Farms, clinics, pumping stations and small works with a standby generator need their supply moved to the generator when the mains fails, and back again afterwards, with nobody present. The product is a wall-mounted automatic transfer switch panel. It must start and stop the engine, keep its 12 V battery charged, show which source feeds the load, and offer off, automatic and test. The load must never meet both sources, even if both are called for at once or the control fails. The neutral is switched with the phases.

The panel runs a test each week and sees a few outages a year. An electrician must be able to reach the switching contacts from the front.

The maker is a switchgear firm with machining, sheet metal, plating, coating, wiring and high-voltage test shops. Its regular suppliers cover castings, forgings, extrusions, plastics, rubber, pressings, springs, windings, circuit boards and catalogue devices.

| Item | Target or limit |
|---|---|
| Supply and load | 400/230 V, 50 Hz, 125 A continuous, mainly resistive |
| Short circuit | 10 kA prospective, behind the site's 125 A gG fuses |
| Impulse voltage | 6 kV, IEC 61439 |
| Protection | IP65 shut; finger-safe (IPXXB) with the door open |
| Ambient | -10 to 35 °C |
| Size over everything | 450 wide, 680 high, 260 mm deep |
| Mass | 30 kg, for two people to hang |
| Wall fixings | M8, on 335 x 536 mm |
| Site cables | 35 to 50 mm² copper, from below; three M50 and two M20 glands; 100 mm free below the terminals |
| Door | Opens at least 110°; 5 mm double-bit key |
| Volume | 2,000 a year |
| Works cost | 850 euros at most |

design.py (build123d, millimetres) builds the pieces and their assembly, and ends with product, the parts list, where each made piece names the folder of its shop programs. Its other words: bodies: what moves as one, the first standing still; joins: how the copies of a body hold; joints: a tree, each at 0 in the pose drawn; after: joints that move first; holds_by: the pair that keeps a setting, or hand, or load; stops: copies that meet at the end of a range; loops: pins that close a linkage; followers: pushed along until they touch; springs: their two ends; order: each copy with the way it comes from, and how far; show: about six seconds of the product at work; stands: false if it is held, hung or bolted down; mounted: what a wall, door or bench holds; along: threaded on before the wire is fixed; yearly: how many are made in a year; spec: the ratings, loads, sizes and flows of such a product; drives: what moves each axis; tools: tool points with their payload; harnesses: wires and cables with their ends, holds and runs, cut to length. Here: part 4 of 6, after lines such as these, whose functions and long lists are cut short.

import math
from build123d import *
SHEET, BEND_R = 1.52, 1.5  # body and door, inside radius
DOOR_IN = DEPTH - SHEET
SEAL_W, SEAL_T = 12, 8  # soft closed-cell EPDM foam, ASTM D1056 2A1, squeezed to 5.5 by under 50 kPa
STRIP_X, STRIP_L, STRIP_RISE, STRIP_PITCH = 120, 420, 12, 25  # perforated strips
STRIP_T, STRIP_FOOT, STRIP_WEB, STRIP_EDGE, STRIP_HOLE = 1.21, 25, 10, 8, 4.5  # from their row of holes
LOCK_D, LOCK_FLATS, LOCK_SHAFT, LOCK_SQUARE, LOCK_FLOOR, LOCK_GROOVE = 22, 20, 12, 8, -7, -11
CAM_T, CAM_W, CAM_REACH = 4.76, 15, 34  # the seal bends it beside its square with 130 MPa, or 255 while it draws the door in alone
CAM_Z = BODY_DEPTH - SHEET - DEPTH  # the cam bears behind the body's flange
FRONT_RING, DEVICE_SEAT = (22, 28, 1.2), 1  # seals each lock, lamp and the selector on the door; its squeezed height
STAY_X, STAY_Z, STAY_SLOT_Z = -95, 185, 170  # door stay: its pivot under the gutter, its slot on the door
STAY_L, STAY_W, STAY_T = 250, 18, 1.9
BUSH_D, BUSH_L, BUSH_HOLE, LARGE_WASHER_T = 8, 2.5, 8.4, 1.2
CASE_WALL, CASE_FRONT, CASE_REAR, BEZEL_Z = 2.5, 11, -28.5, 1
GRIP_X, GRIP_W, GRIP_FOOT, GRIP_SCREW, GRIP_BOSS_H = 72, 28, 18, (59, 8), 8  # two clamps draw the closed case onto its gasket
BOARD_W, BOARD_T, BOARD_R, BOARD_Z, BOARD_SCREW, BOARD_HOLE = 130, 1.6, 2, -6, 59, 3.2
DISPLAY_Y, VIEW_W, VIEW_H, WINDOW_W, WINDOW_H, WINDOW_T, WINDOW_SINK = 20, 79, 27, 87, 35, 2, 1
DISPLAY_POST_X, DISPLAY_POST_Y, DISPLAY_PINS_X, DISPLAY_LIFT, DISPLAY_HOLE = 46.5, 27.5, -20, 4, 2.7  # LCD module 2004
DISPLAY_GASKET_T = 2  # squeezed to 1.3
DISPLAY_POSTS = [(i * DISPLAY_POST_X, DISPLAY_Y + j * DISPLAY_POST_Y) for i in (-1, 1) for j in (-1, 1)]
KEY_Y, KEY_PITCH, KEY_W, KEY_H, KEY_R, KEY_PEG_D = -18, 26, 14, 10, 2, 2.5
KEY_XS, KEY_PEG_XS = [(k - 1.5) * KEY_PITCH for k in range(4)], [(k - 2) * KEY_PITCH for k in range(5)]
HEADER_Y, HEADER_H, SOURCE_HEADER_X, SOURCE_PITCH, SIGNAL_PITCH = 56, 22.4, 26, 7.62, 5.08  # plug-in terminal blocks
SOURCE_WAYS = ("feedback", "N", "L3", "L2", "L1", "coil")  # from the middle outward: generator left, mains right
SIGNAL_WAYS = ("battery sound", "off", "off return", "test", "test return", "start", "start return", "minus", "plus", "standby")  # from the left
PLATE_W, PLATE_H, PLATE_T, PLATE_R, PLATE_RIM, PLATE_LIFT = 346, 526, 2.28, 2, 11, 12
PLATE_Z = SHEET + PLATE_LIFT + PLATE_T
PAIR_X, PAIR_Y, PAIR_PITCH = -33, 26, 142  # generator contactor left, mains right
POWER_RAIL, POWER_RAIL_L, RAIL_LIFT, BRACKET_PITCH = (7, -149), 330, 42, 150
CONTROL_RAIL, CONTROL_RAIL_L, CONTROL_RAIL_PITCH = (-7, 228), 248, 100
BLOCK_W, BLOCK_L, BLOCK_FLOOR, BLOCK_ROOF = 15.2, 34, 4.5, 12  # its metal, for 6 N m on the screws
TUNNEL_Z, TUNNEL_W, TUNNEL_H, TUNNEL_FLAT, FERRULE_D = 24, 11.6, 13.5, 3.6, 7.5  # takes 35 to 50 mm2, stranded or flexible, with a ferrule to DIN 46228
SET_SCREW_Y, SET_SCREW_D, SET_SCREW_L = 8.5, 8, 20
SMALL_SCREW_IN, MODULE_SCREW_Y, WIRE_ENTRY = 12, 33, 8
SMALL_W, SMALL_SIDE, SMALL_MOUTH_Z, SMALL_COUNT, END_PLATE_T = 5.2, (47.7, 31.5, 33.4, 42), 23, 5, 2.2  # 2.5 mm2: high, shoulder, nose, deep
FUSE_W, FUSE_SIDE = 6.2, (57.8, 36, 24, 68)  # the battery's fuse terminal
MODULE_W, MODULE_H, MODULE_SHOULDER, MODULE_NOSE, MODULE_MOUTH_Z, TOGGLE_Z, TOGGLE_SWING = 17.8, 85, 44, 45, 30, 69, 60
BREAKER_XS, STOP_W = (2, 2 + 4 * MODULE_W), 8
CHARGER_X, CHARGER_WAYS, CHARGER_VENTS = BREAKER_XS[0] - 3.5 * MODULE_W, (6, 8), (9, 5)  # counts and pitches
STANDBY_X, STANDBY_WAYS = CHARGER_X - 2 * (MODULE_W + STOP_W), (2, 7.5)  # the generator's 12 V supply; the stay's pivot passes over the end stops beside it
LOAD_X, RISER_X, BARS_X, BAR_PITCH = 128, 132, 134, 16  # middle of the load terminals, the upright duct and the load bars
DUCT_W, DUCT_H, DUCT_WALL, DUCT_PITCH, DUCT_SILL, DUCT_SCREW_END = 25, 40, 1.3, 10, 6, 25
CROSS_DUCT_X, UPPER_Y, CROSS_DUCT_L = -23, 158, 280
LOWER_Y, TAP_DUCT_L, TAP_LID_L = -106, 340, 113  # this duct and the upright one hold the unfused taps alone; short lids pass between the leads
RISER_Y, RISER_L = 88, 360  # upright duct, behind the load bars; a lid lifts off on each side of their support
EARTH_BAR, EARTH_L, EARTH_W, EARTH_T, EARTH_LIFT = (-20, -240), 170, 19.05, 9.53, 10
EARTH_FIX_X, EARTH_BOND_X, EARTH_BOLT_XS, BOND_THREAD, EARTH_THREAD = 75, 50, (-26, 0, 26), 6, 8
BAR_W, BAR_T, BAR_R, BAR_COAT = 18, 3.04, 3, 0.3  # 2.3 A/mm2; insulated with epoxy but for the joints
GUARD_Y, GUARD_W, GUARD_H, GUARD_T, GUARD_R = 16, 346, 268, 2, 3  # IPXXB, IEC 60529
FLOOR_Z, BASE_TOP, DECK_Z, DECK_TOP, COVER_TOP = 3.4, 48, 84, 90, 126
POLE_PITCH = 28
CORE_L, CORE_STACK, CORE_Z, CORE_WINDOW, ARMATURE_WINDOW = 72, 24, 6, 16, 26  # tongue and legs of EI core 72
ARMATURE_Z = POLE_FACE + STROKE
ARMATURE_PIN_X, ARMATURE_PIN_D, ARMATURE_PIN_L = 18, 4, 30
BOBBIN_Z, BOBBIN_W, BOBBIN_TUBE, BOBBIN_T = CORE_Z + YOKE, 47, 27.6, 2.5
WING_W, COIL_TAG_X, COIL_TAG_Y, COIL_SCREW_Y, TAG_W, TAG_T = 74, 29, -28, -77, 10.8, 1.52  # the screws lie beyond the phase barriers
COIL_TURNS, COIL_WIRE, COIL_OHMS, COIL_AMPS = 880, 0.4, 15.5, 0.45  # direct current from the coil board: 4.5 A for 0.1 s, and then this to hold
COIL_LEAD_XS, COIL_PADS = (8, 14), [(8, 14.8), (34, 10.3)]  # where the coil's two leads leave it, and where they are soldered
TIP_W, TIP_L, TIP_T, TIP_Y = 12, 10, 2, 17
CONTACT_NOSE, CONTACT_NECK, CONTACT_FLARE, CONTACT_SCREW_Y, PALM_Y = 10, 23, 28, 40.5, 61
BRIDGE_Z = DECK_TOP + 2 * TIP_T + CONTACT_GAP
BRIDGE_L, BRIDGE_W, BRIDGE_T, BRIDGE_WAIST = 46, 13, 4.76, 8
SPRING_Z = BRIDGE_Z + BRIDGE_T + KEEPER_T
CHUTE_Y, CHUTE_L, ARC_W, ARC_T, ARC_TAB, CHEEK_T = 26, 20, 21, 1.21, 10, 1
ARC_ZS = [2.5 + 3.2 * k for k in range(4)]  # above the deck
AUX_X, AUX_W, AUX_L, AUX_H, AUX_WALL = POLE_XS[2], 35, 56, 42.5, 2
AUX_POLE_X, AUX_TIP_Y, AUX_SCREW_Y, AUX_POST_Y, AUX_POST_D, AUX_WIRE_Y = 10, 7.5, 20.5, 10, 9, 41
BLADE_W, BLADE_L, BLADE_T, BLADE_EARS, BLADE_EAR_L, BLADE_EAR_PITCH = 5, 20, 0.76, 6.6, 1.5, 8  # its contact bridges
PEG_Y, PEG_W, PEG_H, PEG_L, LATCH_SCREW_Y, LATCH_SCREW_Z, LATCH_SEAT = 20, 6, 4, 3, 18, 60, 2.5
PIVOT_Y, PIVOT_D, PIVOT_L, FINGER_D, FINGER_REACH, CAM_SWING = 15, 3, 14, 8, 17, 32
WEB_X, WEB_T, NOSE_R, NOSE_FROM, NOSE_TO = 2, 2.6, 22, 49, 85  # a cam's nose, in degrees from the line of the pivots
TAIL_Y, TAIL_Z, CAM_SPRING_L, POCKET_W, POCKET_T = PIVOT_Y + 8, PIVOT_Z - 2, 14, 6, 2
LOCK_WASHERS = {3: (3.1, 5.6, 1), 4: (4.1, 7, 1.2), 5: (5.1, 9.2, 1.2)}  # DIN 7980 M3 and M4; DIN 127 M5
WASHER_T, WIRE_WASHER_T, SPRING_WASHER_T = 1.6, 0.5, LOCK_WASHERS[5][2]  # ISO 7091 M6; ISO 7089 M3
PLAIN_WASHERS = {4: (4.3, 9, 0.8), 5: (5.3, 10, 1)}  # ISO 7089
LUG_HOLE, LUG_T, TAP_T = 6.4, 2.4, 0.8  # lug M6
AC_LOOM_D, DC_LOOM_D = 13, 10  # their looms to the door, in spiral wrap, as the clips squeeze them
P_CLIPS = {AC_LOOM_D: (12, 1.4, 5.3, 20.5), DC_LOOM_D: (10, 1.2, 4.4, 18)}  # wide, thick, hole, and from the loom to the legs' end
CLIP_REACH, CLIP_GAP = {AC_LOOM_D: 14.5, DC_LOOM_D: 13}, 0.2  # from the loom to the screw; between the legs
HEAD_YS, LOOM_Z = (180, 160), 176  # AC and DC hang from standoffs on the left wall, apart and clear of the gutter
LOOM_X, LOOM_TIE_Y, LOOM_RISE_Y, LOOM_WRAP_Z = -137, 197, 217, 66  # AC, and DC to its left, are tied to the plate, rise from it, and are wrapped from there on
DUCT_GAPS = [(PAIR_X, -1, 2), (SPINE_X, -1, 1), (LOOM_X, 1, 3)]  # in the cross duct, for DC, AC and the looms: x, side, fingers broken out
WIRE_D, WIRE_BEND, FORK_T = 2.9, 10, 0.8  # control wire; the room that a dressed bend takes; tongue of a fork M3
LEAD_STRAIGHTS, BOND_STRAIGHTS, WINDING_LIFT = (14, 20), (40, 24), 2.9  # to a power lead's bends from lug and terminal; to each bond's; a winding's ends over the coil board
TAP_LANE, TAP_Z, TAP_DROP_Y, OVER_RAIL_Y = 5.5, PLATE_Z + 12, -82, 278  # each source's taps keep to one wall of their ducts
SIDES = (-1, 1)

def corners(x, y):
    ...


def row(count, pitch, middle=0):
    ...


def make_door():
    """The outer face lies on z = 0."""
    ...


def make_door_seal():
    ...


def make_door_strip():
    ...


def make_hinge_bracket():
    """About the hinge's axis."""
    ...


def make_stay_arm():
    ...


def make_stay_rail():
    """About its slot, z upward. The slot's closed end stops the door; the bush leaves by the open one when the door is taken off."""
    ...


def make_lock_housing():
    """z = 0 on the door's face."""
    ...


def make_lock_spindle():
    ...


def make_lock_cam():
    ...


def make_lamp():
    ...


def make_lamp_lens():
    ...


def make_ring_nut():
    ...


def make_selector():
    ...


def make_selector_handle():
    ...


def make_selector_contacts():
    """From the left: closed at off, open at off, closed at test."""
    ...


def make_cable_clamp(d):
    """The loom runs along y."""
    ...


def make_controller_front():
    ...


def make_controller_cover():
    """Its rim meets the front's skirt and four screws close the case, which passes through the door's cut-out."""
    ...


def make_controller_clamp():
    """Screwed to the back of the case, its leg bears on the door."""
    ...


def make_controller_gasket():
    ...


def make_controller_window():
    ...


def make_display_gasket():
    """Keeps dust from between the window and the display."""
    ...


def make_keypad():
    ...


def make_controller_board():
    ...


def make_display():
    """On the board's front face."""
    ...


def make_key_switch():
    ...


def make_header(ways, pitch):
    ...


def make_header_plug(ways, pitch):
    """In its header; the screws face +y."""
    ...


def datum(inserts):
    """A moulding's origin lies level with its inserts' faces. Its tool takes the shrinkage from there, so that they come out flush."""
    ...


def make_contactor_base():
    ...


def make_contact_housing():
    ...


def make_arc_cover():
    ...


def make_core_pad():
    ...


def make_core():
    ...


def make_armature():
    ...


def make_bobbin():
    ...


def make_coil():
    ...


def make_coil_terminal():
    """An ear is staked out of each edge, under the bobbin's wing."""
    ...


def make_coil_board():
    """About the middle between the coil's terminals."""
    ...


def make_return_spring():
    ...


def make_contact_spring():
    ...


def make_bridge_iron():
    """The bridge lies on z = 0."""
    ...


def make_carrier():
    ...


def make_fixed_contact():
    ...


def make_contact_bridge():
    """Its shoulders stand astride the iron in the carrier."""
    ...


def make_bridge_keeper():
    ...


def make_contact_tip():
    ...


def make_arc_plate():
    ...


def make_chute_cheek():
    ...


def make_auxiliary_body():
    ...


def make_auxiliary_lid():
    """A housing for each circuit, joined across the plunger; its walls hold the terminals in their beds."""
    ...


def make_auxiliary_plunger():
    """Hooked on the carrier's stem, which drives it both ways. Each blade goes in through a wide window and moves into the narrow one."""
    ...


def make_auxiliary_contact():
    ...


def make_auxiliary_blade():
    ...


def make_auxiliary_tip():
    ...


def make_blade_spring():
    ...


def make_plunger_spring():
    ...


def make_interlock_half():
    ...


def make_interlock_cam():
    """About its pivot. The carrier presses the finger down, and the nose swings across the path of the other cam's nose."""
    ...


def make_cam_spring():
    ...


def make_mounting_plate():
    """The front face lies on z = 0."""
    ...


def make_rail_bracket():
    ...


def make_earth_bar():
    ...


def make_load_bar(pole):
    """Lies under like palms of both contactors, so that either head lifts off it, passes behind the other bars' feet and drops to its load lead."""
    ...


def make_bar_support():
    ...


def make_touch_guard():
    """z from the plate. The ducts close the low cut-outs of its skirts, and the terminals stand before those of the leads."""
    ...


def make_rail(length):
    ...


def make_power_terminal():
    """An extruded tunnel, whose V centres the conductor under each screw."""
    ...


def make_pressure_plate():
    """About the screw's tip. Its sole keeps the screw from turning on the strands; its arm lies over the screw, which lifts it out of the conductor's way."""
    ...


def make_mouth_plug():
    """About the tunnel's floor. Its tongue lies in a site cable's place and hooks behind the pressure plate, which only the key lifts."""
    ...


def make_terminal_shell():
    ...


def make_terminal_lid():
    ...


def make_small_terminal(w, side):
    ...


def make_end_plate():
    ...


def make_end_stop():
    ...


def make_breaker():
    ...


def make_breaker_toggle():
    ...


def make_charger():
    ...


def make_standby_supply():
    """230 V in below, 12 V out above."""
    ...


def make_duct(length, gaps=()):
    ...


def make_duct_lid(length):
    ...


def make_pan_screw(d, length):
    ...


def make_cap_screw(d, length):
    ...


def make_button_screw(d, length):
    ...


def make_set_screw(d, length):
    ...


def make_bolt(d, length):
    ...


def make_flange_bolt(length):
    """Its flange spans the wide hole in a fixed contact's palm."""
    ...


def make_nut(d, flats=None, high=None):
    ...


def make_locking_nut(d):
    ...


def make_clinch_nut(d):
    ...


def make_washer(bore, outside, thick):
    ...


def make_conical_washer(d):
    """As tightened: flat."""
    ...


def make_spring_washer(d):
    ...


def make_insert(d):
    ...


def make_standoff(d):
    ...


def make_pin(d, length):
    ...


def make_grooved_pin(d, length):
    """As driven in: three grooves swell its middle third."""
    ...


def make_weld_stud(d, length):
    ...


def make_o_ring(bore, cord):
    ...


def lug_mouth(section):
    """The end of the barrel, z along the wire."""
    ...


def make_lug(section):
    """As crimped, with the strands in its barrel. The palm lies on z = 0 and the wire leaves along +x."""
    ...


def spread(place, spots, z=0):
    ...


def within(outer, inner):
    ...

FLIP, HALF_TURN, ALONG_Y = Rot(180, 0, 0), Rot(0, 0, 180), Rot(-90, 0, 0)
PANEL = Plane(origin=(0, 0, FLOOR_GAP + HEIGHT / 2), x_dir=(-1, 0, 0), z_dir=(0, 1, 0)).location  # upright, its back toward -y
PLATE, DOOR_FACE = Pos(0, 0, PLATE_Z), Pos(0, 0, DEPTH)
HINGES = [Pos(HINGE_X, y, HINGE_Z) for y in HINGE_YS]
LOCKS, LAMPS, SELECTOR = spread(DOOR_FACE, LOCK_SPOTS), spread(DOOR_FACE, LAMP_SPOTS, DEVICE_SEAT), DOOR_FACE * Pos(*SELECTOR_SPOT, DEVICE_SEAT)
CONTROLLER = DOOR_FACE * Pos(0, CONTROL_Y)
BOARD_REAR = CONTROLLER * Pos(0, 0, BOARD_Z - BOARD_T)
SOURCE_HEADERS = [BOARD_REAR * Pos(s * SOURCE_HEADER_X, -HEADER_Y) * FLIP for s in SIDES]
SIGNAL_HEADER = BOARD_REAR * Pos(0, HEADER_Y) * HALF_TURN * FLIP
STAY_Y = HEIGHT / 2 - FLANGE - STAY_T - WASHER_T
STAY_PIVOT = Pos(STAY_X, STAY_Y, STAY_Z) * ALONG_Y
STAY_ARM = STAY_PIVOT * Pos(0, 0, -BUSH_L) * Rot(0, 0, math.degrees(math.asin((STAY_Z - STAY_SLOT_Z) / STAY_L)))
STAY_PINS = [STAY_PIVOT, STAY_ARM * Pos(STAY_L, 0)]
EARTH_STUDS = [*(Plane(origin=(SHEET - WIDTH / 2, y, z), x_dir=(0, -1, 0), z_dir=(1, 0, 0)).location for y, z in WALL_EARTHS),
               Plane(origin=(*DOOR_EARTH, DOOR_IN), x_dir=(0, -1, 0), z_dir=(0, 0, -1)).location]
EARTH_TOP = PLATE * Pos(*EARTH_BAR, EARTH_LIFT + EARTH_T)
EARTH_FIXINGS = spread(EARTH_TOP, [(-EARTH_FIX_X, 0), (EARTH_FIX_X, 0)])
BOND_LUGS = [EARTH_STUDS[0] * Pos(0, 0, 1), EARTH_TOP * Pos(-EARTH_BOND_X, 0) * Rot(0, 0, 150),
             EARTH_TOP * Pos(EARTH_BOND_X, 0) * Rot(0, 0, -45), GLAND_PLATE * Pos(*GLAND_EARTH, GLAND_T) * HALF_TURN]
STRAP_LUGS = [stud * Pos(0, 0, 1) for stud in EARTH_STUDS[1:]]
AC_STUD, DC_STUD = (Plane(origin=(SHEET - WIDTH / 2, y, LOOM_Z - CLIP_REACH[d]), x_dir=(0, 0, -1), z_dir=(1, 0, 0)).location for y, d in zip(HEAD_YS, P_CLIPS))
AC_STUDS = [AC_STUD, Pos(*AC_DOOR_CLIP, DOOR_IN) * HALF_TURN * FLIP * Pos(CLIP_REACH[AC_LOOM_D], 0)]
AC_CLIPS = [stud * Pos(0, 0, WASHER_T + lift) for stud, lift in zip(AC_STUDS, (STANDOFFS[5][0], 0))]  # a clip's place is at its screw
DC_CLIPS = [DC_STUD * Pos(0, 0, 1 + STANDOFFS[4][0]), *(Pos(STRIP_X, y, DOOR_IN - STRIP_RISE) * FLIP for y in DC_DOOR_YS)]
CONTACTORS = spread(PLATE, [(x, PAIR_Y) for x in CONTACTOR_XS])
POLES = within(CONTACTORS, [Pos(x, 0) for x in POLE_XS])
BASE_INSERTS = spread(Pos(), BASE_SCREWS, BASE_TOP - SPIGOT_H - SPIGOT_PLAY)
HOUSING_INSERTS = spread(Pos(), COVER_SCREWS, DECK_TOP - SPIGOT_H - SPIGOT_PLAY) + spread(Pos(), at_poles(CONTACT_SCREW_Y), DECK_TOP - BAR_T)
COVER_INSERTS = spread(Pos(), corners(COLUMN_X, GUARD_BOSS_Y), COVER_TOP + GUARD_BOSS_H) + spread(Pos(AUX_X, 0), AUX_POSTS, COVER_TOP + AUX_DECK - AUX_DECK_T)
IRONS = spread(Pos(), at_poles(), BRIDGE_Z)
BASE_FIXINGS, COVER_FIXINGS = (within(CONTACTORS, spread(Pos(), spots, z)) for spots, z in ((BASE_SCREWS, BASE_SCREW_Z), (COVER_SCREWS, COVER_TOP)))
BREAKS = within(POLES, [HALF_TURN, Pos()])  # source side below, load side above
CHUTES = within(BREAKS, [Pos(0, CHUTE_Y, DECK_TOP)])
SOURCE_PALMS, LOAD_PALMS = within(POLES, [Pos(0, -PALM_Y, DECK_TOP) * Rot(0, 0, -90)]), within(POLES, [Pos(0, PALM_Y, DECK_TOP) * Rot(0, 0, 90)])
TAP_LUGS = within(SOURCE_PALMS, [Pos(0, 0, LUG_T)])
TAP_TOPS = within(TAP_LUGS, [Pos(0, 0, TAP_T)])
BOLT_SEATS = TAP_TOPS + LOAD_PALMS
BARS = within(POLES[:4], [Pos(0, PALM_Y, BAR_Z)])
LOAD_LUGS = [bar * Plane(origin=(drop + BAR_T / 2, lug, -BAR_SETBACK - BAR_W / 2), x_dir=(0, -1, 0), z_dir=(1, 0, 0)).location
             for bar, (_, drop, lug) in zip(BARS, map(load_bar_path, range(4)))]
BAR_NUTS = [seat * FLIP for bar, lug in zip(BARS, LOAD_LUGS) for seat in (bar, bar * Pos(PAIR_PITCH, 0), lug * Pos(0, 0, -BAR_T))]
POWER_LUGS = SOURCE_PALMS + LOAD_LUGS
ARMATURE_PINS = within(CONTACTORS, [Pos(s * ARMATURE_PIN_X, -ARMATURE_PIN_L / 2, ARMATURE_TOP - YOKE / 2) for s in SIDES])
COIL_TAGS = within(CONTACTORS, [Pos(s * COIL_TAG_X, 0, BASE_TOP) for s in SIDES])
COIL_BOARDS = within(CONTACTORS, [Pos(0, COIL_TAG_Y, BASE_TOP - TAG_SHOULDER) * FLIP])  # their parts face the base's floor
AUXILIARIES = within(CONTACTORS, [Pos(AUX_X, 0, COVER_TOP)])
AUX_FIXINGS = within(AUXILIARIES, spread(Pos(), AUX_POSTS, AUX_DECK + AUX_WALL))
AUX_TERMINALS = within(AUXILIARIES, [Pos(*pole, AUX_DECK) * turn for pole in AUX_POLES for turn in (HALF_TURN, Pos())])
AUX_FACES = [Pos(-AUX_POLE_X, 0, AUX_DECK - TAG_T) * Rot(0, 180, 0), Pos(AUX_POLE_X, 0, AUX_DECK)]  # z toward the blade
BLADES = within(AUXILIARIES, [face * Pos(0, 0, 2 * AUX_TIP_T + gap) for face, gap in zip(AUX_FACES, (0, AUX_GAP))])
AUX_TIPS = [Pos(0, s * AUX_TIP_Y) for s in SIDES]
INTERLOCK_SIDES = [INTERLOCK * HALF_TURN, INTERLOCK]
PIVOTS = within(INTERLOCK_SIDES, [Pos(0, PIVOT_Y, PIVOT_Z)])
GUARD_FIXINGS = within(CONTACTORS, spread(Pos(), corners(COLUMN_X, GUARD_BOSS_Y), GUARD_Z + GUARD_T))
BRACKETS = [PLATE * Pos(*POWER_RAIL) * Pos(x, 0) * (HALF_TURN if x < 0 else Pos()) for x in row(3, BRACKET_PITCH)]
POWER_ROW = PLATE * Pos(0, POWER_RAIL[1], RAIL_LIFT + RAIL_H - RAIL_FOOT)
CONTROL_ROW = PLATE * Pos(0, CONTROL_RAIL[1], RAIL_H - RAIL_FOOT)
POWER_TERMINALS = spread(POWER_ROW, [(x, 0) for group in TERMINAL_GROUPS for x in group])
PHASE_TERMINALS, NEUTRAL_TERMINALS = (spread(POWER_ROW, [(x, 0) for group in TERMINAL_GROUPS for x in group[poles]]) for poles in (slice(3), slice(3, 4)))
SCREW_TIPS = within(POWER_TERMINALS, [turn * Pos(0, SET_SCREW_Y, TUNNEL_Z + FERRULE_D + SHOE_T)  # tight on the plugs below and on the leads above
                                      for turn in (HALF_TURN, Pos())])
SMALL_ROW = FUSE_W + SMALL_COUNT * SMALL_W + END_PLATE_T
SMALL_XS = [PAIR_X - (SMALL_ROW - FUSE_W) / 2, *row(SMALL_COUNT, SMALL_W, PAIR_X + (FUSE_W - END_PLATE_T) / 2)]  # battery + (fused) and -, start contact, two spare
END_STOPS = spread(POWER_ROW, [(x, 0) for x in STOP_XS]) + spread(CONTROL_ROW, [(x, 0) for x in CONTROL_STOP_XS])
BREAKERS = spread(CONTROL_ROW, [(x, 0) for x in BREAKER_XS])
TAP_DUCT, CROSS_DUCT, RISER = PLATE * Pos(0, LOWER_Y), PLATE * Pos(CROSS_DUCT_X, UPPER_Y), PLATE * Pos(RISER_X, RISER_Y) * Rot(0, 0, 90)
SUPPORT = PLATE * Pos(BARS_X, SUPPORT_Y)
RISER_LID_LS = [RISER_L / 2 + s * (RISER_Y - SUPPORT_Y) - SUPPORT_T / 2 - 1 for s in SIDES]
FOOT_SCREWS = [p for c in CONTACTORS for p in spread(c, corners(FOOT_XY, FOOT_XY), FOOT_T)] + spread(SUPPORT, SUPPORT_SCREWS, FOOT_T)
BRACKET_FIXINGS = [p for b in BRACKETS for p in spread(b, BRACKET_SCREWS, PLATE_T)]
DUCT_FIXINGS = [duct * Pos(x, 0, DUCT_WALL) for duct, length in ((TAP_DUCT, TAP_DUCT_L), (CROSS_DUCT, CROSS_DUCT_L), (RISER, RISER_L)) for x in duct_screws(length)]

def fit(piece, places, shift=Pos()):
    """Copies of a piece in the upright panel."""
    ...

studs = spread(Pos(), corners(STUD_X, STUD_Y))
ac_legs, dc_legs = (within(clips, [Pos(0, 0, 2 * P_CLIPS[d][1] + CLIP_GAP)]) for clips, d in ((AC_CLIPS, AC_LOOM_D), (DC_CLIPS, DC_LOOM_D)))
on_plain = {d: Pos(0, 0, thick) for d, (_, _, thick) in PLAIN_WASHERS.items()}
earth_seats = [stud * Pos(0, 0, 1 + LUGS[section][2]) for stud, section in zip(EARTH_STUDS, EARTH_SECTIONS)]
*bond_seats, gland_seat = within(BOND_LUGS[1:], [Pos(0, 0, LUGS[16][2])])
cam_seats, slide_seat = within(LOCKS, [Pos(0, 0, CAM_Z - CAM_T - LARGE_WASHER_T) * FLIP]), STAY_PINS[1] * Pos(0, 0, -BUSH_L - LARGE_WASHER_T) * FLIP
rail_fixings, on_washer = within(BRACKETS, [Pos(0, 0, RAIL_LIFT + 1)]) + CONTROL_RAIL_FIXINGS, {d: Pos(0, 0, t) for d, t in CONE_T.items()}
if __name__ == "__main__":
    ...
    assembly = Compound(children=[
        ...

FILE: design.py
        PANEL * STAY_PIVOT * make_washer(6.6, 12, WASHER_T),  # Stay spacer-1
        PANEL * STAY_ARM * make_stay_arm(),  # Stay arm-1
        PANEL * Pos(0, STAY_Y - BUSH_L - (BUSH_L - STAY_T) / 2, STAY_SLOT_Z) * ALONG_Y * make_stay_rail(),  # Stay rail-1
        PANEL * STAY_PINS[1] * Pos(0, 0, STAY_T) * make_clinch_nut(5),  # Stay nut-1
        *fit(make_washer(5.3, BUSH_D, BUSH_L), STAY_PINS, FLIP),  # Stay bush
        *fit(make_washer(5.3, 15, LARGE_WASHER_T), STAY_PINS, Pos(0, 0, -BUSH_L) * FLIP),  # Stay washer
        PANEL * STAY_PINS[0] * Pos(0, 0, -BUSH_L - LARGE_WASHER_T) * FLIP * make_locking_nut(5),  # Stay pivot nut-1
        PANEL * slide_seat * Pos(0, 0, SPRING_WASHER_T) * make_pan_screw(5, 10),  # Stay slide screw-1

        PANEL * DOOR_FACE * make_door(),  # Door-1
        PANEL * Pos(0, 0, DOOR_IN - SEAL_T) * make_door_seal(),  # Door seal-1
        *fit(make_door_strip(), [HALF_TURN, Pos()], Pos(STRIP_X, 0, DOOR_IN)),  # Door strip
        *fit(make_hinge_bracket(), HINGES),  # Hinge bracket
        *fit(make_lock_housing(), LOCKS),  # Lock housing
        *fit(make_washer(*FRONT_RING), LOCKS),  # Lock gasket
        *fit(make_nut(LOCK_D, 27, 5), LOCKS, Pos(0, 0, -SHEET) * FLIP),  # Lock nut
        *fit(make_lock_spindle(), LOCKS),  # Lock spindle
        *fit(make_o_ring(9.5, 1.5), LOCKS, Pos(0, 0, LOCK_GROOVE)),  # Lock O-ring
        *fit(make_lock_cam(), LOCKS, Pos(0, 0, CAM_Z - CAM_T)),  # Lock cam
        *fit(make_washer(5.3, 15, LARGE_WASHER_T), LOCKS, Pos(0, 0, CAM_Z - CAM_T) * FLIP),  # Cam washer
        *fit(make_spring_washer(5), [*cam_seats, slide_seat]),  # Spring washer
        *fit(make_pan_screw(5, 10), cam_seats, Pos(0, 0, SPRING_WASHER_T)),  # Cam screw
        *fit(make_washer(*FRONT_RING), [*LAMPS, SELECTOR], Pos(0, 0, -DEVICE_SEAT)),  # Device gasket
        *fit(make_lamp(), LAMPS),  # Lamp
        PANEL * LAMPS[0] * make_lamp_lens(),  # Generator lens-1
        PANEL * LAMPS[1] * make_lamp_lens(),  # Mains lens-1
        *fit(make_ring_nut(), LAMPS, Pos(0, 0, -DEVICE_SEAT - SHEET)),  # Lamp nut
        PANEL * SELECTOR * make_selector(),  # Selector-1
        PANEL * SELECTOR * make_selector_handle(),  # Selector handle-1
        PANEL * SELECTOR * Pos(0, 0, -DEVICE_SEAT - SHEET) * make_ring_nut(),  # Selector nut-1
        PANEL * SELECTOR * make_selector_contacts(),  # Selector contacts-1
        *fit(make_weld_stud(5, 12), AC_STUDS),  # Large clamp stud
        *fit(make_washer(6.6, 12, WASHER_T), AC_STUDS),  # Large clamp spacer
        PANEL * AC_STUD * Pos(0, 0, WASHER_T) * make_standoff(5),  # Large clamp standoff-1
        *fit(make_cable_clamp(AC_LOOM_D), AC_CLIPS, Pos(-CLIP_REACH[AC_LOOM_D], 0)),  # Large clamp
        *fit(make_washer(*PLAIN_WASHERS[5]), ac_legs),  # Large clamp washer
        *fit(make_locking_nut(5), ac_legs, on_plain[5]),  # Large clamp nut
        PANEL * DC_STUD * make_weld_stud(4, 10),  # Clamp stud-1
        PANEL * DC_STUD * make_washer(5.5, 10, 1),  # Clamp spacer-1
        PANEL * DC_STUD * Pos(0, 0, 1) * make_standoff(4),  # Clamp standoff-1
        *fit(make_cable_clamp(DC_LOOM_D), DC_CLIPS, Pos(-CLIP_REACH[DC_LOOM_D], 0)),  # Cable clamp
        *fit(make_washer(*PLAIN_WASHERS[4]), dc_legs),  # Clamp washer
        *fit(make_pan_screw(4, 10), dc_legs[1:], on_plain[4]),  # Clamp screw
        *fit(make_locking_nut(4), [dc_legs[0] * on_plain[4], *within(DC_CLIPS[1:], [Pos(0, 0, -STRIP_T) * FLIP])]),  # Clamp nut

        PANEL * CONTROLLER * make_controller_front(),  # Controller front-1
        PANEL * CONTROLLER * make_controller_cover(),  # Controller cover-1
        PANEL * CONTROLLER * make_controller_gasket(),  # Controller gasket-1
        PANEL * CONTROLLER * Pos(0, DISPLAY_Y, CASE_FRONT - WINDOW_SINK) * make_controller_window(),  # Controller window-1
        PANEL * CONTROLLER * Pos(0, DISPLAY_Y, CASE_FRONT - CASE_WALL - DISPLAY_GASKET_T) * make_display_gasket(),  # Display gasket-1
        PANEL * CONTROLLER * Pos(0, KEY_Y, CASE_FRONT - CASE_WALL) * make_keypad(),  # Keypad-1
        PANEL * CONTROLLER * Pos(0, 0, BOARD_Z) * Rot(0, 180, 0) * make_controller_board(),  # Controller board-1
        PANEL * CONTROLLER * Pos(0, DISPLAY_Y, BOARD_Z) * make_display(),  # Display-1
        *fit(make_key_switch(), spread(CONTROLLER, [(x, KEY_Y) for x in KEY_XS], BOARD_Z)),  # Key switch
        *fit(make_washer(DISPLAY_HOLE, 5, DISPLAY_LIFT), spread(CONTROLLER, DISPLAY_POSTS, BOARD_Z)),  # Display spacer
        *fit(make_pan_screw(2.5, 10), spread(BOARD_REAR, DISPLAY_POSTS), FLIP),  # Display screw
        *fit(make_nut(2.5), spread(CONTROLLER, DISPLAY_POSTS, BOARD_Z + DISPLAY_LIFT + BOARD_T)),  # Display nut
        *fit(make_header(SOURCE_WAYS, SOURCE_PITCH), SOURCE_HEADERS),  # Mains terminal block
        *fit(make_header_plug(SOURCE_WAYS, SOURCE_PITCH), SOURCE_HEADERS),  # Mains plug
        PANEL * SIGNAL_HEADER * make_header(SIGNAL_WAYS, SIGNAL_PITCH),  # Signal terminal block-1
        PANEL * SIGNAL_HEADER * make_header_plug(SIGNAL_WAYS, SIGNAL_PITCH),  # Signal plug-1
        *fit(make_pan_screw(2.9, 13), spread(CONTROLLER, corners(BOARD_SCREW, BOARD_SCREW), BOARD_Z - BOARD_T - CASE_WALL), FLIP),  # Controller screw
        *fit(make_controller_clamp(), [CONTROLLER * HALF_TURN, CONTROLLER]),  # Controller clamp
        *fit(make_pan_screw(2.9, 9.5), spread(CONTROLLER, corners(*GRIP_SCREW), CASE_REAR - SHEET), FLIP),  # Controller clamp screw

        *fit(make_contactor_base(), CONTACTORS, datum(BASE_INSERTS)),  # Contactor base
        *fit(make_contact_housing(), CONTACTORS, datum(HOUSING_INSERTS)),  # Contact housing
        *fit(make_arc_cover(), CONTACTORS, datum(COVER_INSERTS)),  # Arc cover
        *fit(make_insert(4), within(CONTACTORS, BASE_INSERTS)),  # Base insert
        *fit(make_insert(4), within(CONTACTORS, HOUSING_INSERTS)),  # Housing insert
        *fit(make_insert(3), within(CONTACTORS, COVER_INSERTS)),  # Cover insert
        *fit(make_spring_washer(4), BASE_FIXINGS + COVER_FIXINGS),  # Case washer
        *fit(make_cap_screw(4, 45), BASE_FIXINGS, Pos(0, 0, LOCK_WASHERS[4][2])),  # Base screw
        *fit(make_cap_screw(4, 45), COVER_FIXINGS, Pos(0, 0, LOCK_WASHERS[4][2])),  # Cover screw
        *fit(make_core_pad(), CONTACTORS, Pos(0, 0, FLOOR_Z)),  # Core pad
        *fit(make_core(), CONTACTORS, Pos(0, 0, CORE_Z)),  # Core
        *fit(make_bobbin(), CONTACTORS),  # Bobbin
        *fit(make_coil(), CONTACTORS),  # Coil
        *fit(make_coil_terminal(), COIL_TAGS),  # Coil terminal
        *fit(make_coil_board(), COIL_BOARDS),  # Coil board
        *fit(make_washer(3.2, 7, WIRE_WASHER_T), COIL_TAGS, Pos(0, COIL_SCREW_Y, TAG_T + FORK_T)),  # Coil washer
        *fit(make_pan_screw(3, 6), COIL_TAGS, Pos(0, COIL_SCREW_Y, TAG_T + FORK_T + WIRE_WASHER_T)),  # Coil screw
        *fit(make_return_spring(), CONTACTORS, Pos(0, 0, BASE_TOP)),  # Return spring
        *fit(make_armature(), CONTACTORS, Pos(0, 0, ARMATURE_Z)),  # Armature
        *fit(make_grooved_pin(ARMATURE_PIN_D, ARMATURE_PIN_L), ARMATURE_PINS, ALONG_Y),  # Armature pin
        *fit(make_carrier(), CONTACTORS),  # Carrier
        *fit(make_bridge_iron(), within(CONTACTORS, IRONS)),  # Bridge iron
        *fit(make_contact_bridge(), POLES, Pos(0, 0, BRIDGE_Z)),  # Contact bridge
        *fit(make_bridge_keeper(), POLES, Pos(0, 0, BRIDGE_Z + BRIDGE_T)),  # Bridge keeper
        *fit(make_contact_spring(), POLES, Pos(0, 0, SPRING_Z)),  # Contact spring
        *fit(make_contact_tip(), BREAKS, Pos(0, TIP_Y, BRIDGE_Z) * FLIP),  # Moving tip
        *fit(make_contact_tip(), BREAKS, Pos(0, TIP_Y, DECK_TOP)),  # Fixed tip
        *fit(make_fixed_contact(), BREAKS, Pos(0, 0, DECK_TOP - BAR_T)),  # Fixed contact
        *fit(make_clinch_nut(6), SOURCE_PALMS, Pos(0, 0, -BAR_T) * FLIP),  # Terminal nut
        *fit(make_conical_washer(4), BREAKS, Pos(0, CONTACT_SCREW_Y, DECK_TOP)),  # Contact washer
        *fit(make_button_screw(4, 10), BREAKS, Pos(0, CONTACT_SCREW_Y, DECK_TOP) * on_washer[4]),  # Contact screw
        *fit(make_arc_plate(), within(CHUTES, [Pos(0, 0, z) for z in ARC_ZS])),  # Arc plate
        *fit(make_chute_cheek(), within(CHUTES, [Pos(s * (ARC_W + CHEEK_T) / 2, 0) for s in SIDES])),  # Chute cheek
        *fit(make_auxiliary_body(), AUXILIARIES),  # Auxiliary body
        *fit(make_auxiliary_lid(), AUXILIARIES),  # Auxiliary lid
        *fit(make_spring_washer(3), AUX_FIXINGS),  # Auxiliary washer
        *fit(make_pan_screw(3, 12), AUX_FIXINGS, Pos(0, 0, LOCK_WASHERS[3][2])),  # Auxiliary screw
        *fit(make_auxiliary_contact(), AUX_TERMINALS, Pos(0, 0, -TAG_T)),  # Auxiliary contact
        *fit(make_washer(3.2, 7, WIRE_WASHER_T), AUX_TERMINALS, Pos(0, AUX_SCREW_Y, FORK_T)),  # Wire washer
        *fit(make_pan_screw(3, 6), AUX_TERMINALS, Pos(0, AUX_SCREW_Y, FORK_T + WIRE_WASHER_T)),  # Wire screw
        *fit(make_auxiliary_tip(), within(within(AUXILIARIES, AUX_FACES), AUX_TIPS)),  # Auxiliary tip
        *fit(make_auxiliary_blade(), BLADES),  # Auxiliary blade

        *fit(make_auxiliary_tip(), within(BLADES, AUX_TIPS), FLIP),  # Blade tip
        *fit(make_blade_spring(), BLADES, Pos(0, 0, BLADE_T)),  # Blade spring
        *fit(make_auxiliary_plunger(), AUXILIARIES),  # Auxiliary plunger
        *fit(make_plunger_spring(), AUXILIARIES, Pos(0, 0, AUX_H - AUX_WALL) * FLIP),  # Plunger spring
        *fit(make_interlock_half(), INTERLOCK_SIDES),  # Interlock half
        *fit(make_interlock_cam(), PIVOTS),  # Interlock cam
        *fit(make_pin(PIVOT_D, PIVOT_L), PIVOTS, Pos(-PIVOT_L / 2, 0) * Rot(0, 90, 0)),  # Cam pivot
        *fit(make_cam_spring(), INTERLOCK_SIDES, Pos(WEB_X, TAIL_Y, TAIL_Z)),  # Cam spring
        *fit(make_pan_screw(2.9, 9.5), INTERLOCK_SIDES, Pos(LATCH_SEAT, LATCH_SCREW_Y, LATCH_SCREW_Z) * Rot(0, 90, 0)),  # Interlock screw

        PANEL * PLATE * make_mounting_plate(),  # Mounting plate-1
        *fit(make_washer(9.2, 16, PLATE_LIFT), studs, Pos(0, 0, SHEET)),  # Plate spacer
        *fit(make_conical_washer(8), studs, PLATE),  # Plate washer
        *fit(make_nut(8), studs, PLATE * on_washer[8]),  # Plate nut
        *fit(make_conical_washer(5), FOOT_SCREWS),  # Foot washer
        *fit(make_pan_screw(5, 12), FOOT_SCREWS, on_washer[5]),  # Foot screw
        PANEL * BARS[0] * make_load_bar(0),  # Load bar L1-1
        PANEL * BARS[1] * make_load_bar(1),  # Load bar L2-1
        PANEL * BARS[2] * make_load_bar(2),  # Load bar L3-1
        PANEL * BARS[3] * make_load_bar(3),  # Load bar N-1
        *fit(make_clinch_nut(6), BAR_NUTS),  # Bar nut
        PANEL * SUPPORT * make_bar_support(),  # Bar support-1
        *fit(make_lug(35), POWER_LUGS),  # Power lug
        *fit(make_lug(2.5), TAP_LUGS),  # Tap lug
        *fit(make_conical_washer(6), BOLT_SEATS + within(LOAD_LUGS, [Pos(0, 0, LUG_T)])),  # Conical washer
        *fit(make_bolt(6, 16), TAP_TOPS, on_washer[6]),  # Terminal bolt
        *fit(make_flange_bolt(16), LOAD_PALMS, on_washer[6]),  # Bar bolt
        *fit(make_bolt(6, 12), LOAD_LUGS, Pos(0, 0, LUG_T) * on_washer[6]),  # Lug bolt
        PANEL * PLATE * Pos(0, GUARD_Y) * make_touch_guard(),  # Touch guard-1
        *fit(make_washer(3.2, 7, WIRE_WASHER_T), GUARD_FIXINGS),  # Guard washer
        *fit(make_pan_screw(3, 8), GUARD_FIXINGS, Pos(0, 0, WIRE_WASHER_T)),  # Guard screw
        *fit(make_rail_bracket(), BRACKETS),  # Rail bracket
        *fit(make_conical_washer(5), BRACKET_FIXINGS),  # Bracket washer
        *fit(make_pan_screw(5, 8), BRACKET_FIXINGS, on_washer[5]),  # Bracket screw
        PANEL * PLATE * Pos(*POWER_RAIL, RAIL_LIFT) * make_rail(POWER_RAIL_L),  # Power rail-1
        PANEL * PLATE * Pos(*CONTROL_RAIL) * make_rail(CONTROL_RAIL_L),  # Control rail-1
        *fit(make_conical_washer(5), rail_fixings),  # Rail washer
        *fit(make_pan_screw(5, 8), rail_fixings, on_washer[5]),  # Rail screw
        *fit(make_power_terminal(), POWER_TERMINALS, Pos(0, 0, TUNNEL_Z)),  # Power terminal
        *fit(make_set_screw(SET_SCREW_D, SET_SCREW_L), SCREW_TIPS, Pos(0, 0, SET_SCREW_L)),  # Terminal screw
        *fit(make_pressure_plate(), SCREW_TIPS),  # Pressure plate
        *fit(make_mouth_plug(), POWER_TERMINALS, Pos(0, 0, TUNNEL_Z)),  # Mouth plug
        *fit(make_terminal_shell(), PHASE_TERMINALS),  # Phase shell
        *fit(make_terminal_lid(), PHASE_TERMINALS, HALF_TURN),  # Phase lid
        *fit(make_terminal_shell(), NEUTRAL_TERMINALS),  # Neutral shell
        *fit(make_terminal_lid(), NEUTRAL_TERMINALS, HALF_TURN),  # Neutral lid
        PANEL * POWER_ROW * Pos(SMALL_XS[0], 0) * make_small_terminal(FUSE_W, FUSE_SIDE),  # Fuse terminal-1
        *fit(make_small_terminal(SMALL_W, SMALL_SIDE), spread(POWER_ROW, [(x, 0) for x in SMALL_XS[1:]])),  # Auxiliary terminal
        PANEL * POWER_ROW * Pos(PAIR_X + (SMALL_ROW - END_PLATE_T) / 2, 0) * make_end_plate(),  # End plate-1
        *fit(make_end_stop(), END_STOPS),  # End stop
        *fit(make_breaker(), BREAKERS),  # Control breaker
        *fit(make_breaker_toggle(), BREAKERS, Pos(0, 0, TOGGLE_Z) * Rot(-TOGGLE_SWING / 2, 0, 0)),  # Breaker toggle
        PANEL * CONTROL_ROW * Pos(CHARGER_X, 0) * make_charger(),  # Battery charger-1
        PANEL * CONTROL_ROW * Pos(STANDBY_X, 0) * make_standby_supply(),  # Standby supply-1
        PANEL * TAP_DUCT * make_duct(TAP_DUCT_L, [(RISER_X, 1, 2)]),  # Tap duct-1
        *fit(make_duct_lid(TAP_LID_L), spread(TAP_DUCT, [(x, 0) for x in row(3, TAP_LID_L + 0.5)], DUCT_H)),  # Tap duct lid
        PANEL * CROSS_DUCT * make_duct(CROSS_DUCT_L, [(x - CROSS_DUCT_X, *gap) for x, *gap in DUCT_GAPS]),  # Cross duct-1
        PANEL * CROSS_DUCT * Pos(0, 0, DUCT_H) * make_duct_lid(CROSS_DUCT_L),  # Cross duct lid-1
        PANEL * RISER * make_duct(RISER_L),  # Upright duct-1
        PANEL * RISER * Pos((RISER_LID_LS[0] - RISER_L) / 2, 0, DUCT_H) * make_duct_lid(RISER_LID_LS[0]),  # Short duct lid-1
        PANEL * RISER * Pos((RISER_L - RISER_LID_LS[1]) / 2, 0, DUCT_H) * make_duct_lid(RISER_LID_LS[1]),  # Upright duct lid-1
        *fit(make_pan_screw(4, 6), DUCT_FIXINGS),  # Duct screw
        PANEL * EARTH_TOP * Pos(0, 0, -EARTH_T) * make_earth_bar(),  # Earth bar-1
        *fit(make_washer(5.3, 12, EARTH_LIFT), EARTH_FIXINGS, Pos(0, 0, -EARTH_T - EARTH_LIFT)),  # Earth bar spacer
        *fit(make_conical_washer(5), EARTH_FIXINGS),  # Earth bar washer
        *fit(make_pan_screw(5, 25), EARTH_FIXINGS, on_washer[5]),  # Earth bar screw
        *fit(make_conical_washer(8), spread(EARTH_TOP, [(x, 0) for x in EARTH_BOLT_XS])),  # Earth bolt washer
        *fit(make_bolt(8, 12), spread(EARTH_TOP, [(x, 0) for x in EARTH_BOLT_XS]), on_washer[8]),  # Earth bolt
        *fit(make_lug(16), BOND_LUGS),  # Bond lug
        *fit(make_lug(6), STRAP_LUGS),  # Strap lug
        *fit(make_washer(8.4, 15, 1), EARTH_STUDS),  # Toothed washer
        *fit(make_conical_washer(6), [*earth_seats, gland_seat, *bond_seats]),  # Earth washer
        *fit(make_nut(6), [*earth_seats, gland_seat], on_washer[6]),  # Earth nut
        *fit(make_bolt(6, 12), bond_seats, on_washer[6]),  # Bond bolt
    ])


# ================================================================ wiring
FRONT, REAR, RIGHT, LEFT, ABOVE, BELOW = (0, 0, 1), (0, 0, -1), (1, 0, 0), (-1, 0, 0), (0, 1, 0), (0, -1, 0)
SOURCES, NETS, POLE_NAMES, CORE_COLOURS = ("generator", "mains"), ("GEN", "MAINS", "LOAD"), ("L1", "L2", "L3", "N"), ("brown", "black", "grey", "light blue")
POWER_WIRE, CONTROL_WIRE = "35 mm2 silicone 600 V", "1 mm2 flex 600 V"
TAP_WIRE = "2.5 mm2 flex double insulated"  # short-circuit-proof, 1.8/3 kV
SWITCHED, PLUS, MINUS, INPUT, FOREIGN = "red", "dark blue", "blue-white", "violet", "orange"  # IEC 60204-1: the engine feeds the start circuit
SWITCH_FIXED, DOOR_HUNG = "Foot screw-8", "Hinge pin-2"  # the steps after which the plate and the door are wired


def world(*point):
    return [round(v, 3) for v in (PANEL * Pos(*point)).position]


def way(*direction):
    return [round(v, 4) for v in (PANEL * Pos(*direction)).position - PANEL.position]


def of(name, each=1, k=0):
    """The k-th set of so many copies."""
    return [f"{name}-{k * each + n + 1}" for n in range(each)]


def spot(place, x=0, y=0, z=0):
    return (place * Pos(x, y, z)).position


def barrel(place, section, out=0):
    """A point on a lug's axis, so far outside its barrel."""
    return spot(place * lug_mouth(section).location, z=out)


def slot(x, length=CROSS_DUCT_L, middle=CROSS_DUCT_X):
    """The nearest slot of a duct."""
    return min(row(length // DUCT_PITCH - 1, DUCT_PITCH, middle), key=lambda s: abs(s - x))


def module_mouth(x, side=-1):
    """A terminal on the control rail, below (-1) or above (1)."""
    return spot(CONTROL_ROW, x, side * (MODULE_H / 2 - WIRE_ENTRY), MODULE_MOUTH_Z)


def bundle_r(count):
    return 0.6 * WIRE_D * math.sqrt(count) if count > 2 else WIRE_D


def on_plate(tie, count):
    return spot(tie, z=bundle_r(count))


def over_sill(lane, tie):
    """From a lane of the cross duct, out by a gap and down to a tie on the plate."""
    side = math.copysign(1, tie.Y - UPPER_Y)
    return (tie.X, *lane), (tie.X, UPPER_Y + side * (DUCT_W + WIRE_BEND) / 2, tie.Z + DUCT_SILL), tie - (0, side * WIRE_BEND, 0)


def in_clip(place, d):
    return spot(place, -CLIP_REACH[d], 0, P_CLIPS[d][1] + d / 2)


def wire_end(on, by, at, out, **more):
    return {"on": on, "by": by, "at": world(*at), "out": way(*out), **more}


def lug_end(on, lug, place, section, **more):
    return wire_end(on, "ring M6", barrel(place, section), barrel(place, section, 1) - barrel(place, section), drawn=lug, **more)


def plug_end(ref, plug, **more):
    """Ferrules in one of the controller's screw plugs."""
    return {"board": "Controller board-1", "ref": ref, "drawn": plug, "by": "ferrule", "out": way(*REAR), "after": DOOR_HUNG, **more}


def hold(at, along, **by):
    return {**by, "at": world(*at), "along": way(*along)}


def free(start, length, stop, *points, **more):
    return {"via": [start, length, *(world(*point) for point in points), stop], **more}


def dressed(start, stop, *points, duct=None, **more):
    """Bent by hand along the points, which give its length."""
    return free(start, 0, stop, *points, dressed=True, **({"in": duct} if duct else {}), **more)


def harness(name, after, ends, runs, wires, holds=()):
    return {"name": name, "after": after, "ends": ends, "holds": dict(holds), "runs": runs, "wires": wires}


def power_lead(n):
    """Its ferrule goes into the terminal first, and then its lug is bolted down."""
    group, pole = divmod(n, len(POLE_NAMES))
    lug, palm = f"Power lug-{n + 1}", f"Fixed contact-{2 * n + 1}" if n < len(POLES) else f"Load bar {POLE_NAMES[pole]}-1"
    face = spot(POWER_TERMINALS[n], 0, BLOCK_L / 2, TUNNEL_Z + FERRULE_D / 2)
    ends = {"lug": lug_end(palm, lug, POWER_LUGS[n], 35), "terminal": wire_end(f"Power terminal-{n + 1}", "ferrule", face, ABOVE)}
    run = dressed("lug", "terminal", barrel(POWER_LUGS[n], 35, LEAD_STRAIGHTS[0]), face + (0, LEAD_STRAIGHTS[1], 0))
    wire = [f"{NETS[group]}_{POLE_NAMES[pole]}_POWER", "lug.1", "terminal.1", f"{POWER_WIRE} {CORE_COLOURS[pole]}", 125]
    return harness(f"{(*SOURCES, 'load')[group]} lead {POLE_NAMES[pole]}", lug, ends, [run], [wire])


def taps(k):
    """Unfused, from a source's palms to its breaker: down between the leads, and through the two ducts that hold nothing else."""
    x, y, z = RISER_X - SIDES[k] * TAP_LANE, LOWER_Y + SIDES[k] * TAP_LANE, (TAP_Z, module_mouth(0).Z)[k]  # over the breakers, the generator's pass behind the mains'
    ends, holds, runs, wires = {}, {"duct end": hold((x, RISER_Y + RISER_L / 2 - WIRE_BEND, z), ABOVE)}, [], []
    for n, (pole, lug, place, pole_x) in enumerate(zip(POLE_NAMES, of("Tap lug", 4, k), TAP_LUGS[4 * k:], row(4, MODULE_W, BREAKER_XS[k]))):
        turn, mouth, breakout = barrel(place, 2.5, 1.5 * WIRE_BEND), module_mouth(pole_x, 1), POLE_NAMES[max(n, 1)]
        gap = turn.X + POLE_PITCH / 2
        entry = slot(gap, TAP_DUCT_L, 0)
        ends[f"{pole} lug"] = lug_end(f"Fixed contact-{8 * k + 2 * n + 1}", lug, place, 2.5, after=lug)
        ends[f"{pole} breaker"] = wire_end(f"Control breaker-{k + 1}", "ferrule", mouth, ABOVE)
        if n:
            holds |= {f"{pole} in": hold((entry + 1.5 * WIRE_BEND, y, TAP_Z), RIGHT), f"{pole} out": hold((pole_x + WIRE_BEND, OVER_RAIL_Y, z), LEFT)}
        runs += [dressed(f"{pole} lug", f"{breakout} in", turn, (gap, TAP_DROP_Y, turn.Z - WIRE_BEND / 2), (entry, TAP_DROP_Y, PLATE_Z + DUCT_H), (entry, y, TAP_Z)),
                 dressed(f"{breakout} out", f"{pole} breaker", *((pole_x, OVER_RAIL_Y, at) for at in sorted({z, mouth.Z})))]
        wires.append([f"{NETS[k]}_{pole}_POWER", f"{pole} lug.1", f"{pole} breaker.1", f"{TAP_WIRE} {CORE_COLOURS[n]}", 0.6])
    for a, b in zip(POLE_NAMES[1:], POLE_NAMES[2:]):
        runs += [dressed(f"{a} in", f"{b} in", duct="Tap duct-1"), dressed(f"{b} out", f"{a} out")]
    runs += [dressed("N in", "duct end", (x, y, TAP_Z), duct="Upright duct-1"), dressed("duct end", "N out", (x, OVER_RAIL_Y, z), cover="ties")]
    return harness(f"{SOURCES[k]} taps", f"Duct screw-{len(DUCT_FIXINGS)}", ends, runs, wires, holds)


def winding_lead(k, n):
    """An end of the winding, led out between the coil board and the bobbin's wing."""
    start, (x, y), board = COIL_LEAD_XS[n], COIL_PADS[n], f"Coil board-{k + 1}"
    face, *turns = (spot(COIL_BOARDS[k], *point, -WINDING_LIFT) for point in dict.fromkeys([(start, COIL_TAG_Y + BOBBIN_W / 2 - 1), (start, y), (x, y)]))
    ends = {"winding": wire_end(f"Coil-{k + 1}", "lead", face, BELOW), "pad": {"board": board, "ref": ("J3", "J4")[n], "out": way(*FRONT)}}
    wire = [("LINE", "COIL_END")[n], "winding.1", "pad.1", "AWG26 PTFE white", COIL_AMPS]
    return harness(f"{SOURCES[k]} winding {('start', 'end')[n]}", board, ends, [dressed("winding", "pad", *turns)], [wire])


def in_cross_duct(terminals, lane, xs):
    """From the right. Each terminal's wires pass a slot of their own, and turn left (-1) or right (1) to the next breakout."""
    ends, names = {}, {x: f"duct {n}" for n, x in enumerate(xs, 1)}
    runs = [dressed(names[a], names[b], duct="Cross duct-1") for a, b in zip(xs, xs[1:])]
    for name, (on, x, entry, turn) in terminals.items():
        mouth, breakout = module_mouth(x), min((at for at in xs if (at - entry) * turn > WIRE_BEND), key=lambda at: abs(at - entry))
        ends[name] = wire_end(on, "ferrule", mouth, BELOW)
        runs.append(dressed(name, names[breakout], mouth - (0, WIRE_BEND, 0), (entry, mouth.Y - 2 * WIRE_BEND, mouth.Z), (entry, *lane)))
    return ends, {name: hold((x, *lane), LEFT) for x, name in names.items()}, runs


def to_door(start, lane, tie, clamp, clips, d, length):
    """Out of the duct, up from its tie to the clip on its standoff, and in a hanging loop to the first clip on the door."""
    head, door = (in_clip(clip, d) for clip in clips[:2])
    foot = ((head.X + door.X) / 2, door.Y - (door.X - head.X) / 2, LOOM_Z)
    holds = {"loom tie": hold(tie, ABOVE, tie="Mounting plate-1"), "wrap": hold((tie.X, LOOM_RISE_Y, LOOM_WRAP_Z), FRONT),
             "wall clip": hold(head, BELOW, by=f"{clamp}-1", after=f"{clamp}-1"), "door clip": hold(door, ABOVE, by=f"{clamp}-2", after=DOOR_HUNG)}
    return {}, holds, [dressed(start, "loom tie", *over_sill(lane, tie)), dressed("loom tie", "wrap", (tie.X, LOOM_RISE_Y, tie.Z)),
                       dressed("wrap", "wall clip", (tie.X, LOOM_RISE_Y, LOOM_WRAP_Z + WIRE_BEND), (head.X, LOOM_RISE_Y, LOOM_Z - 2 * d), (head.X, LOOM_RISE_Y - 2 * d, LOOM_Z), cover="spiral"),
                       free("wall clip", length, "door clip", (head.X, door.Y, LOOM_Z), foot, cover="spiral")]
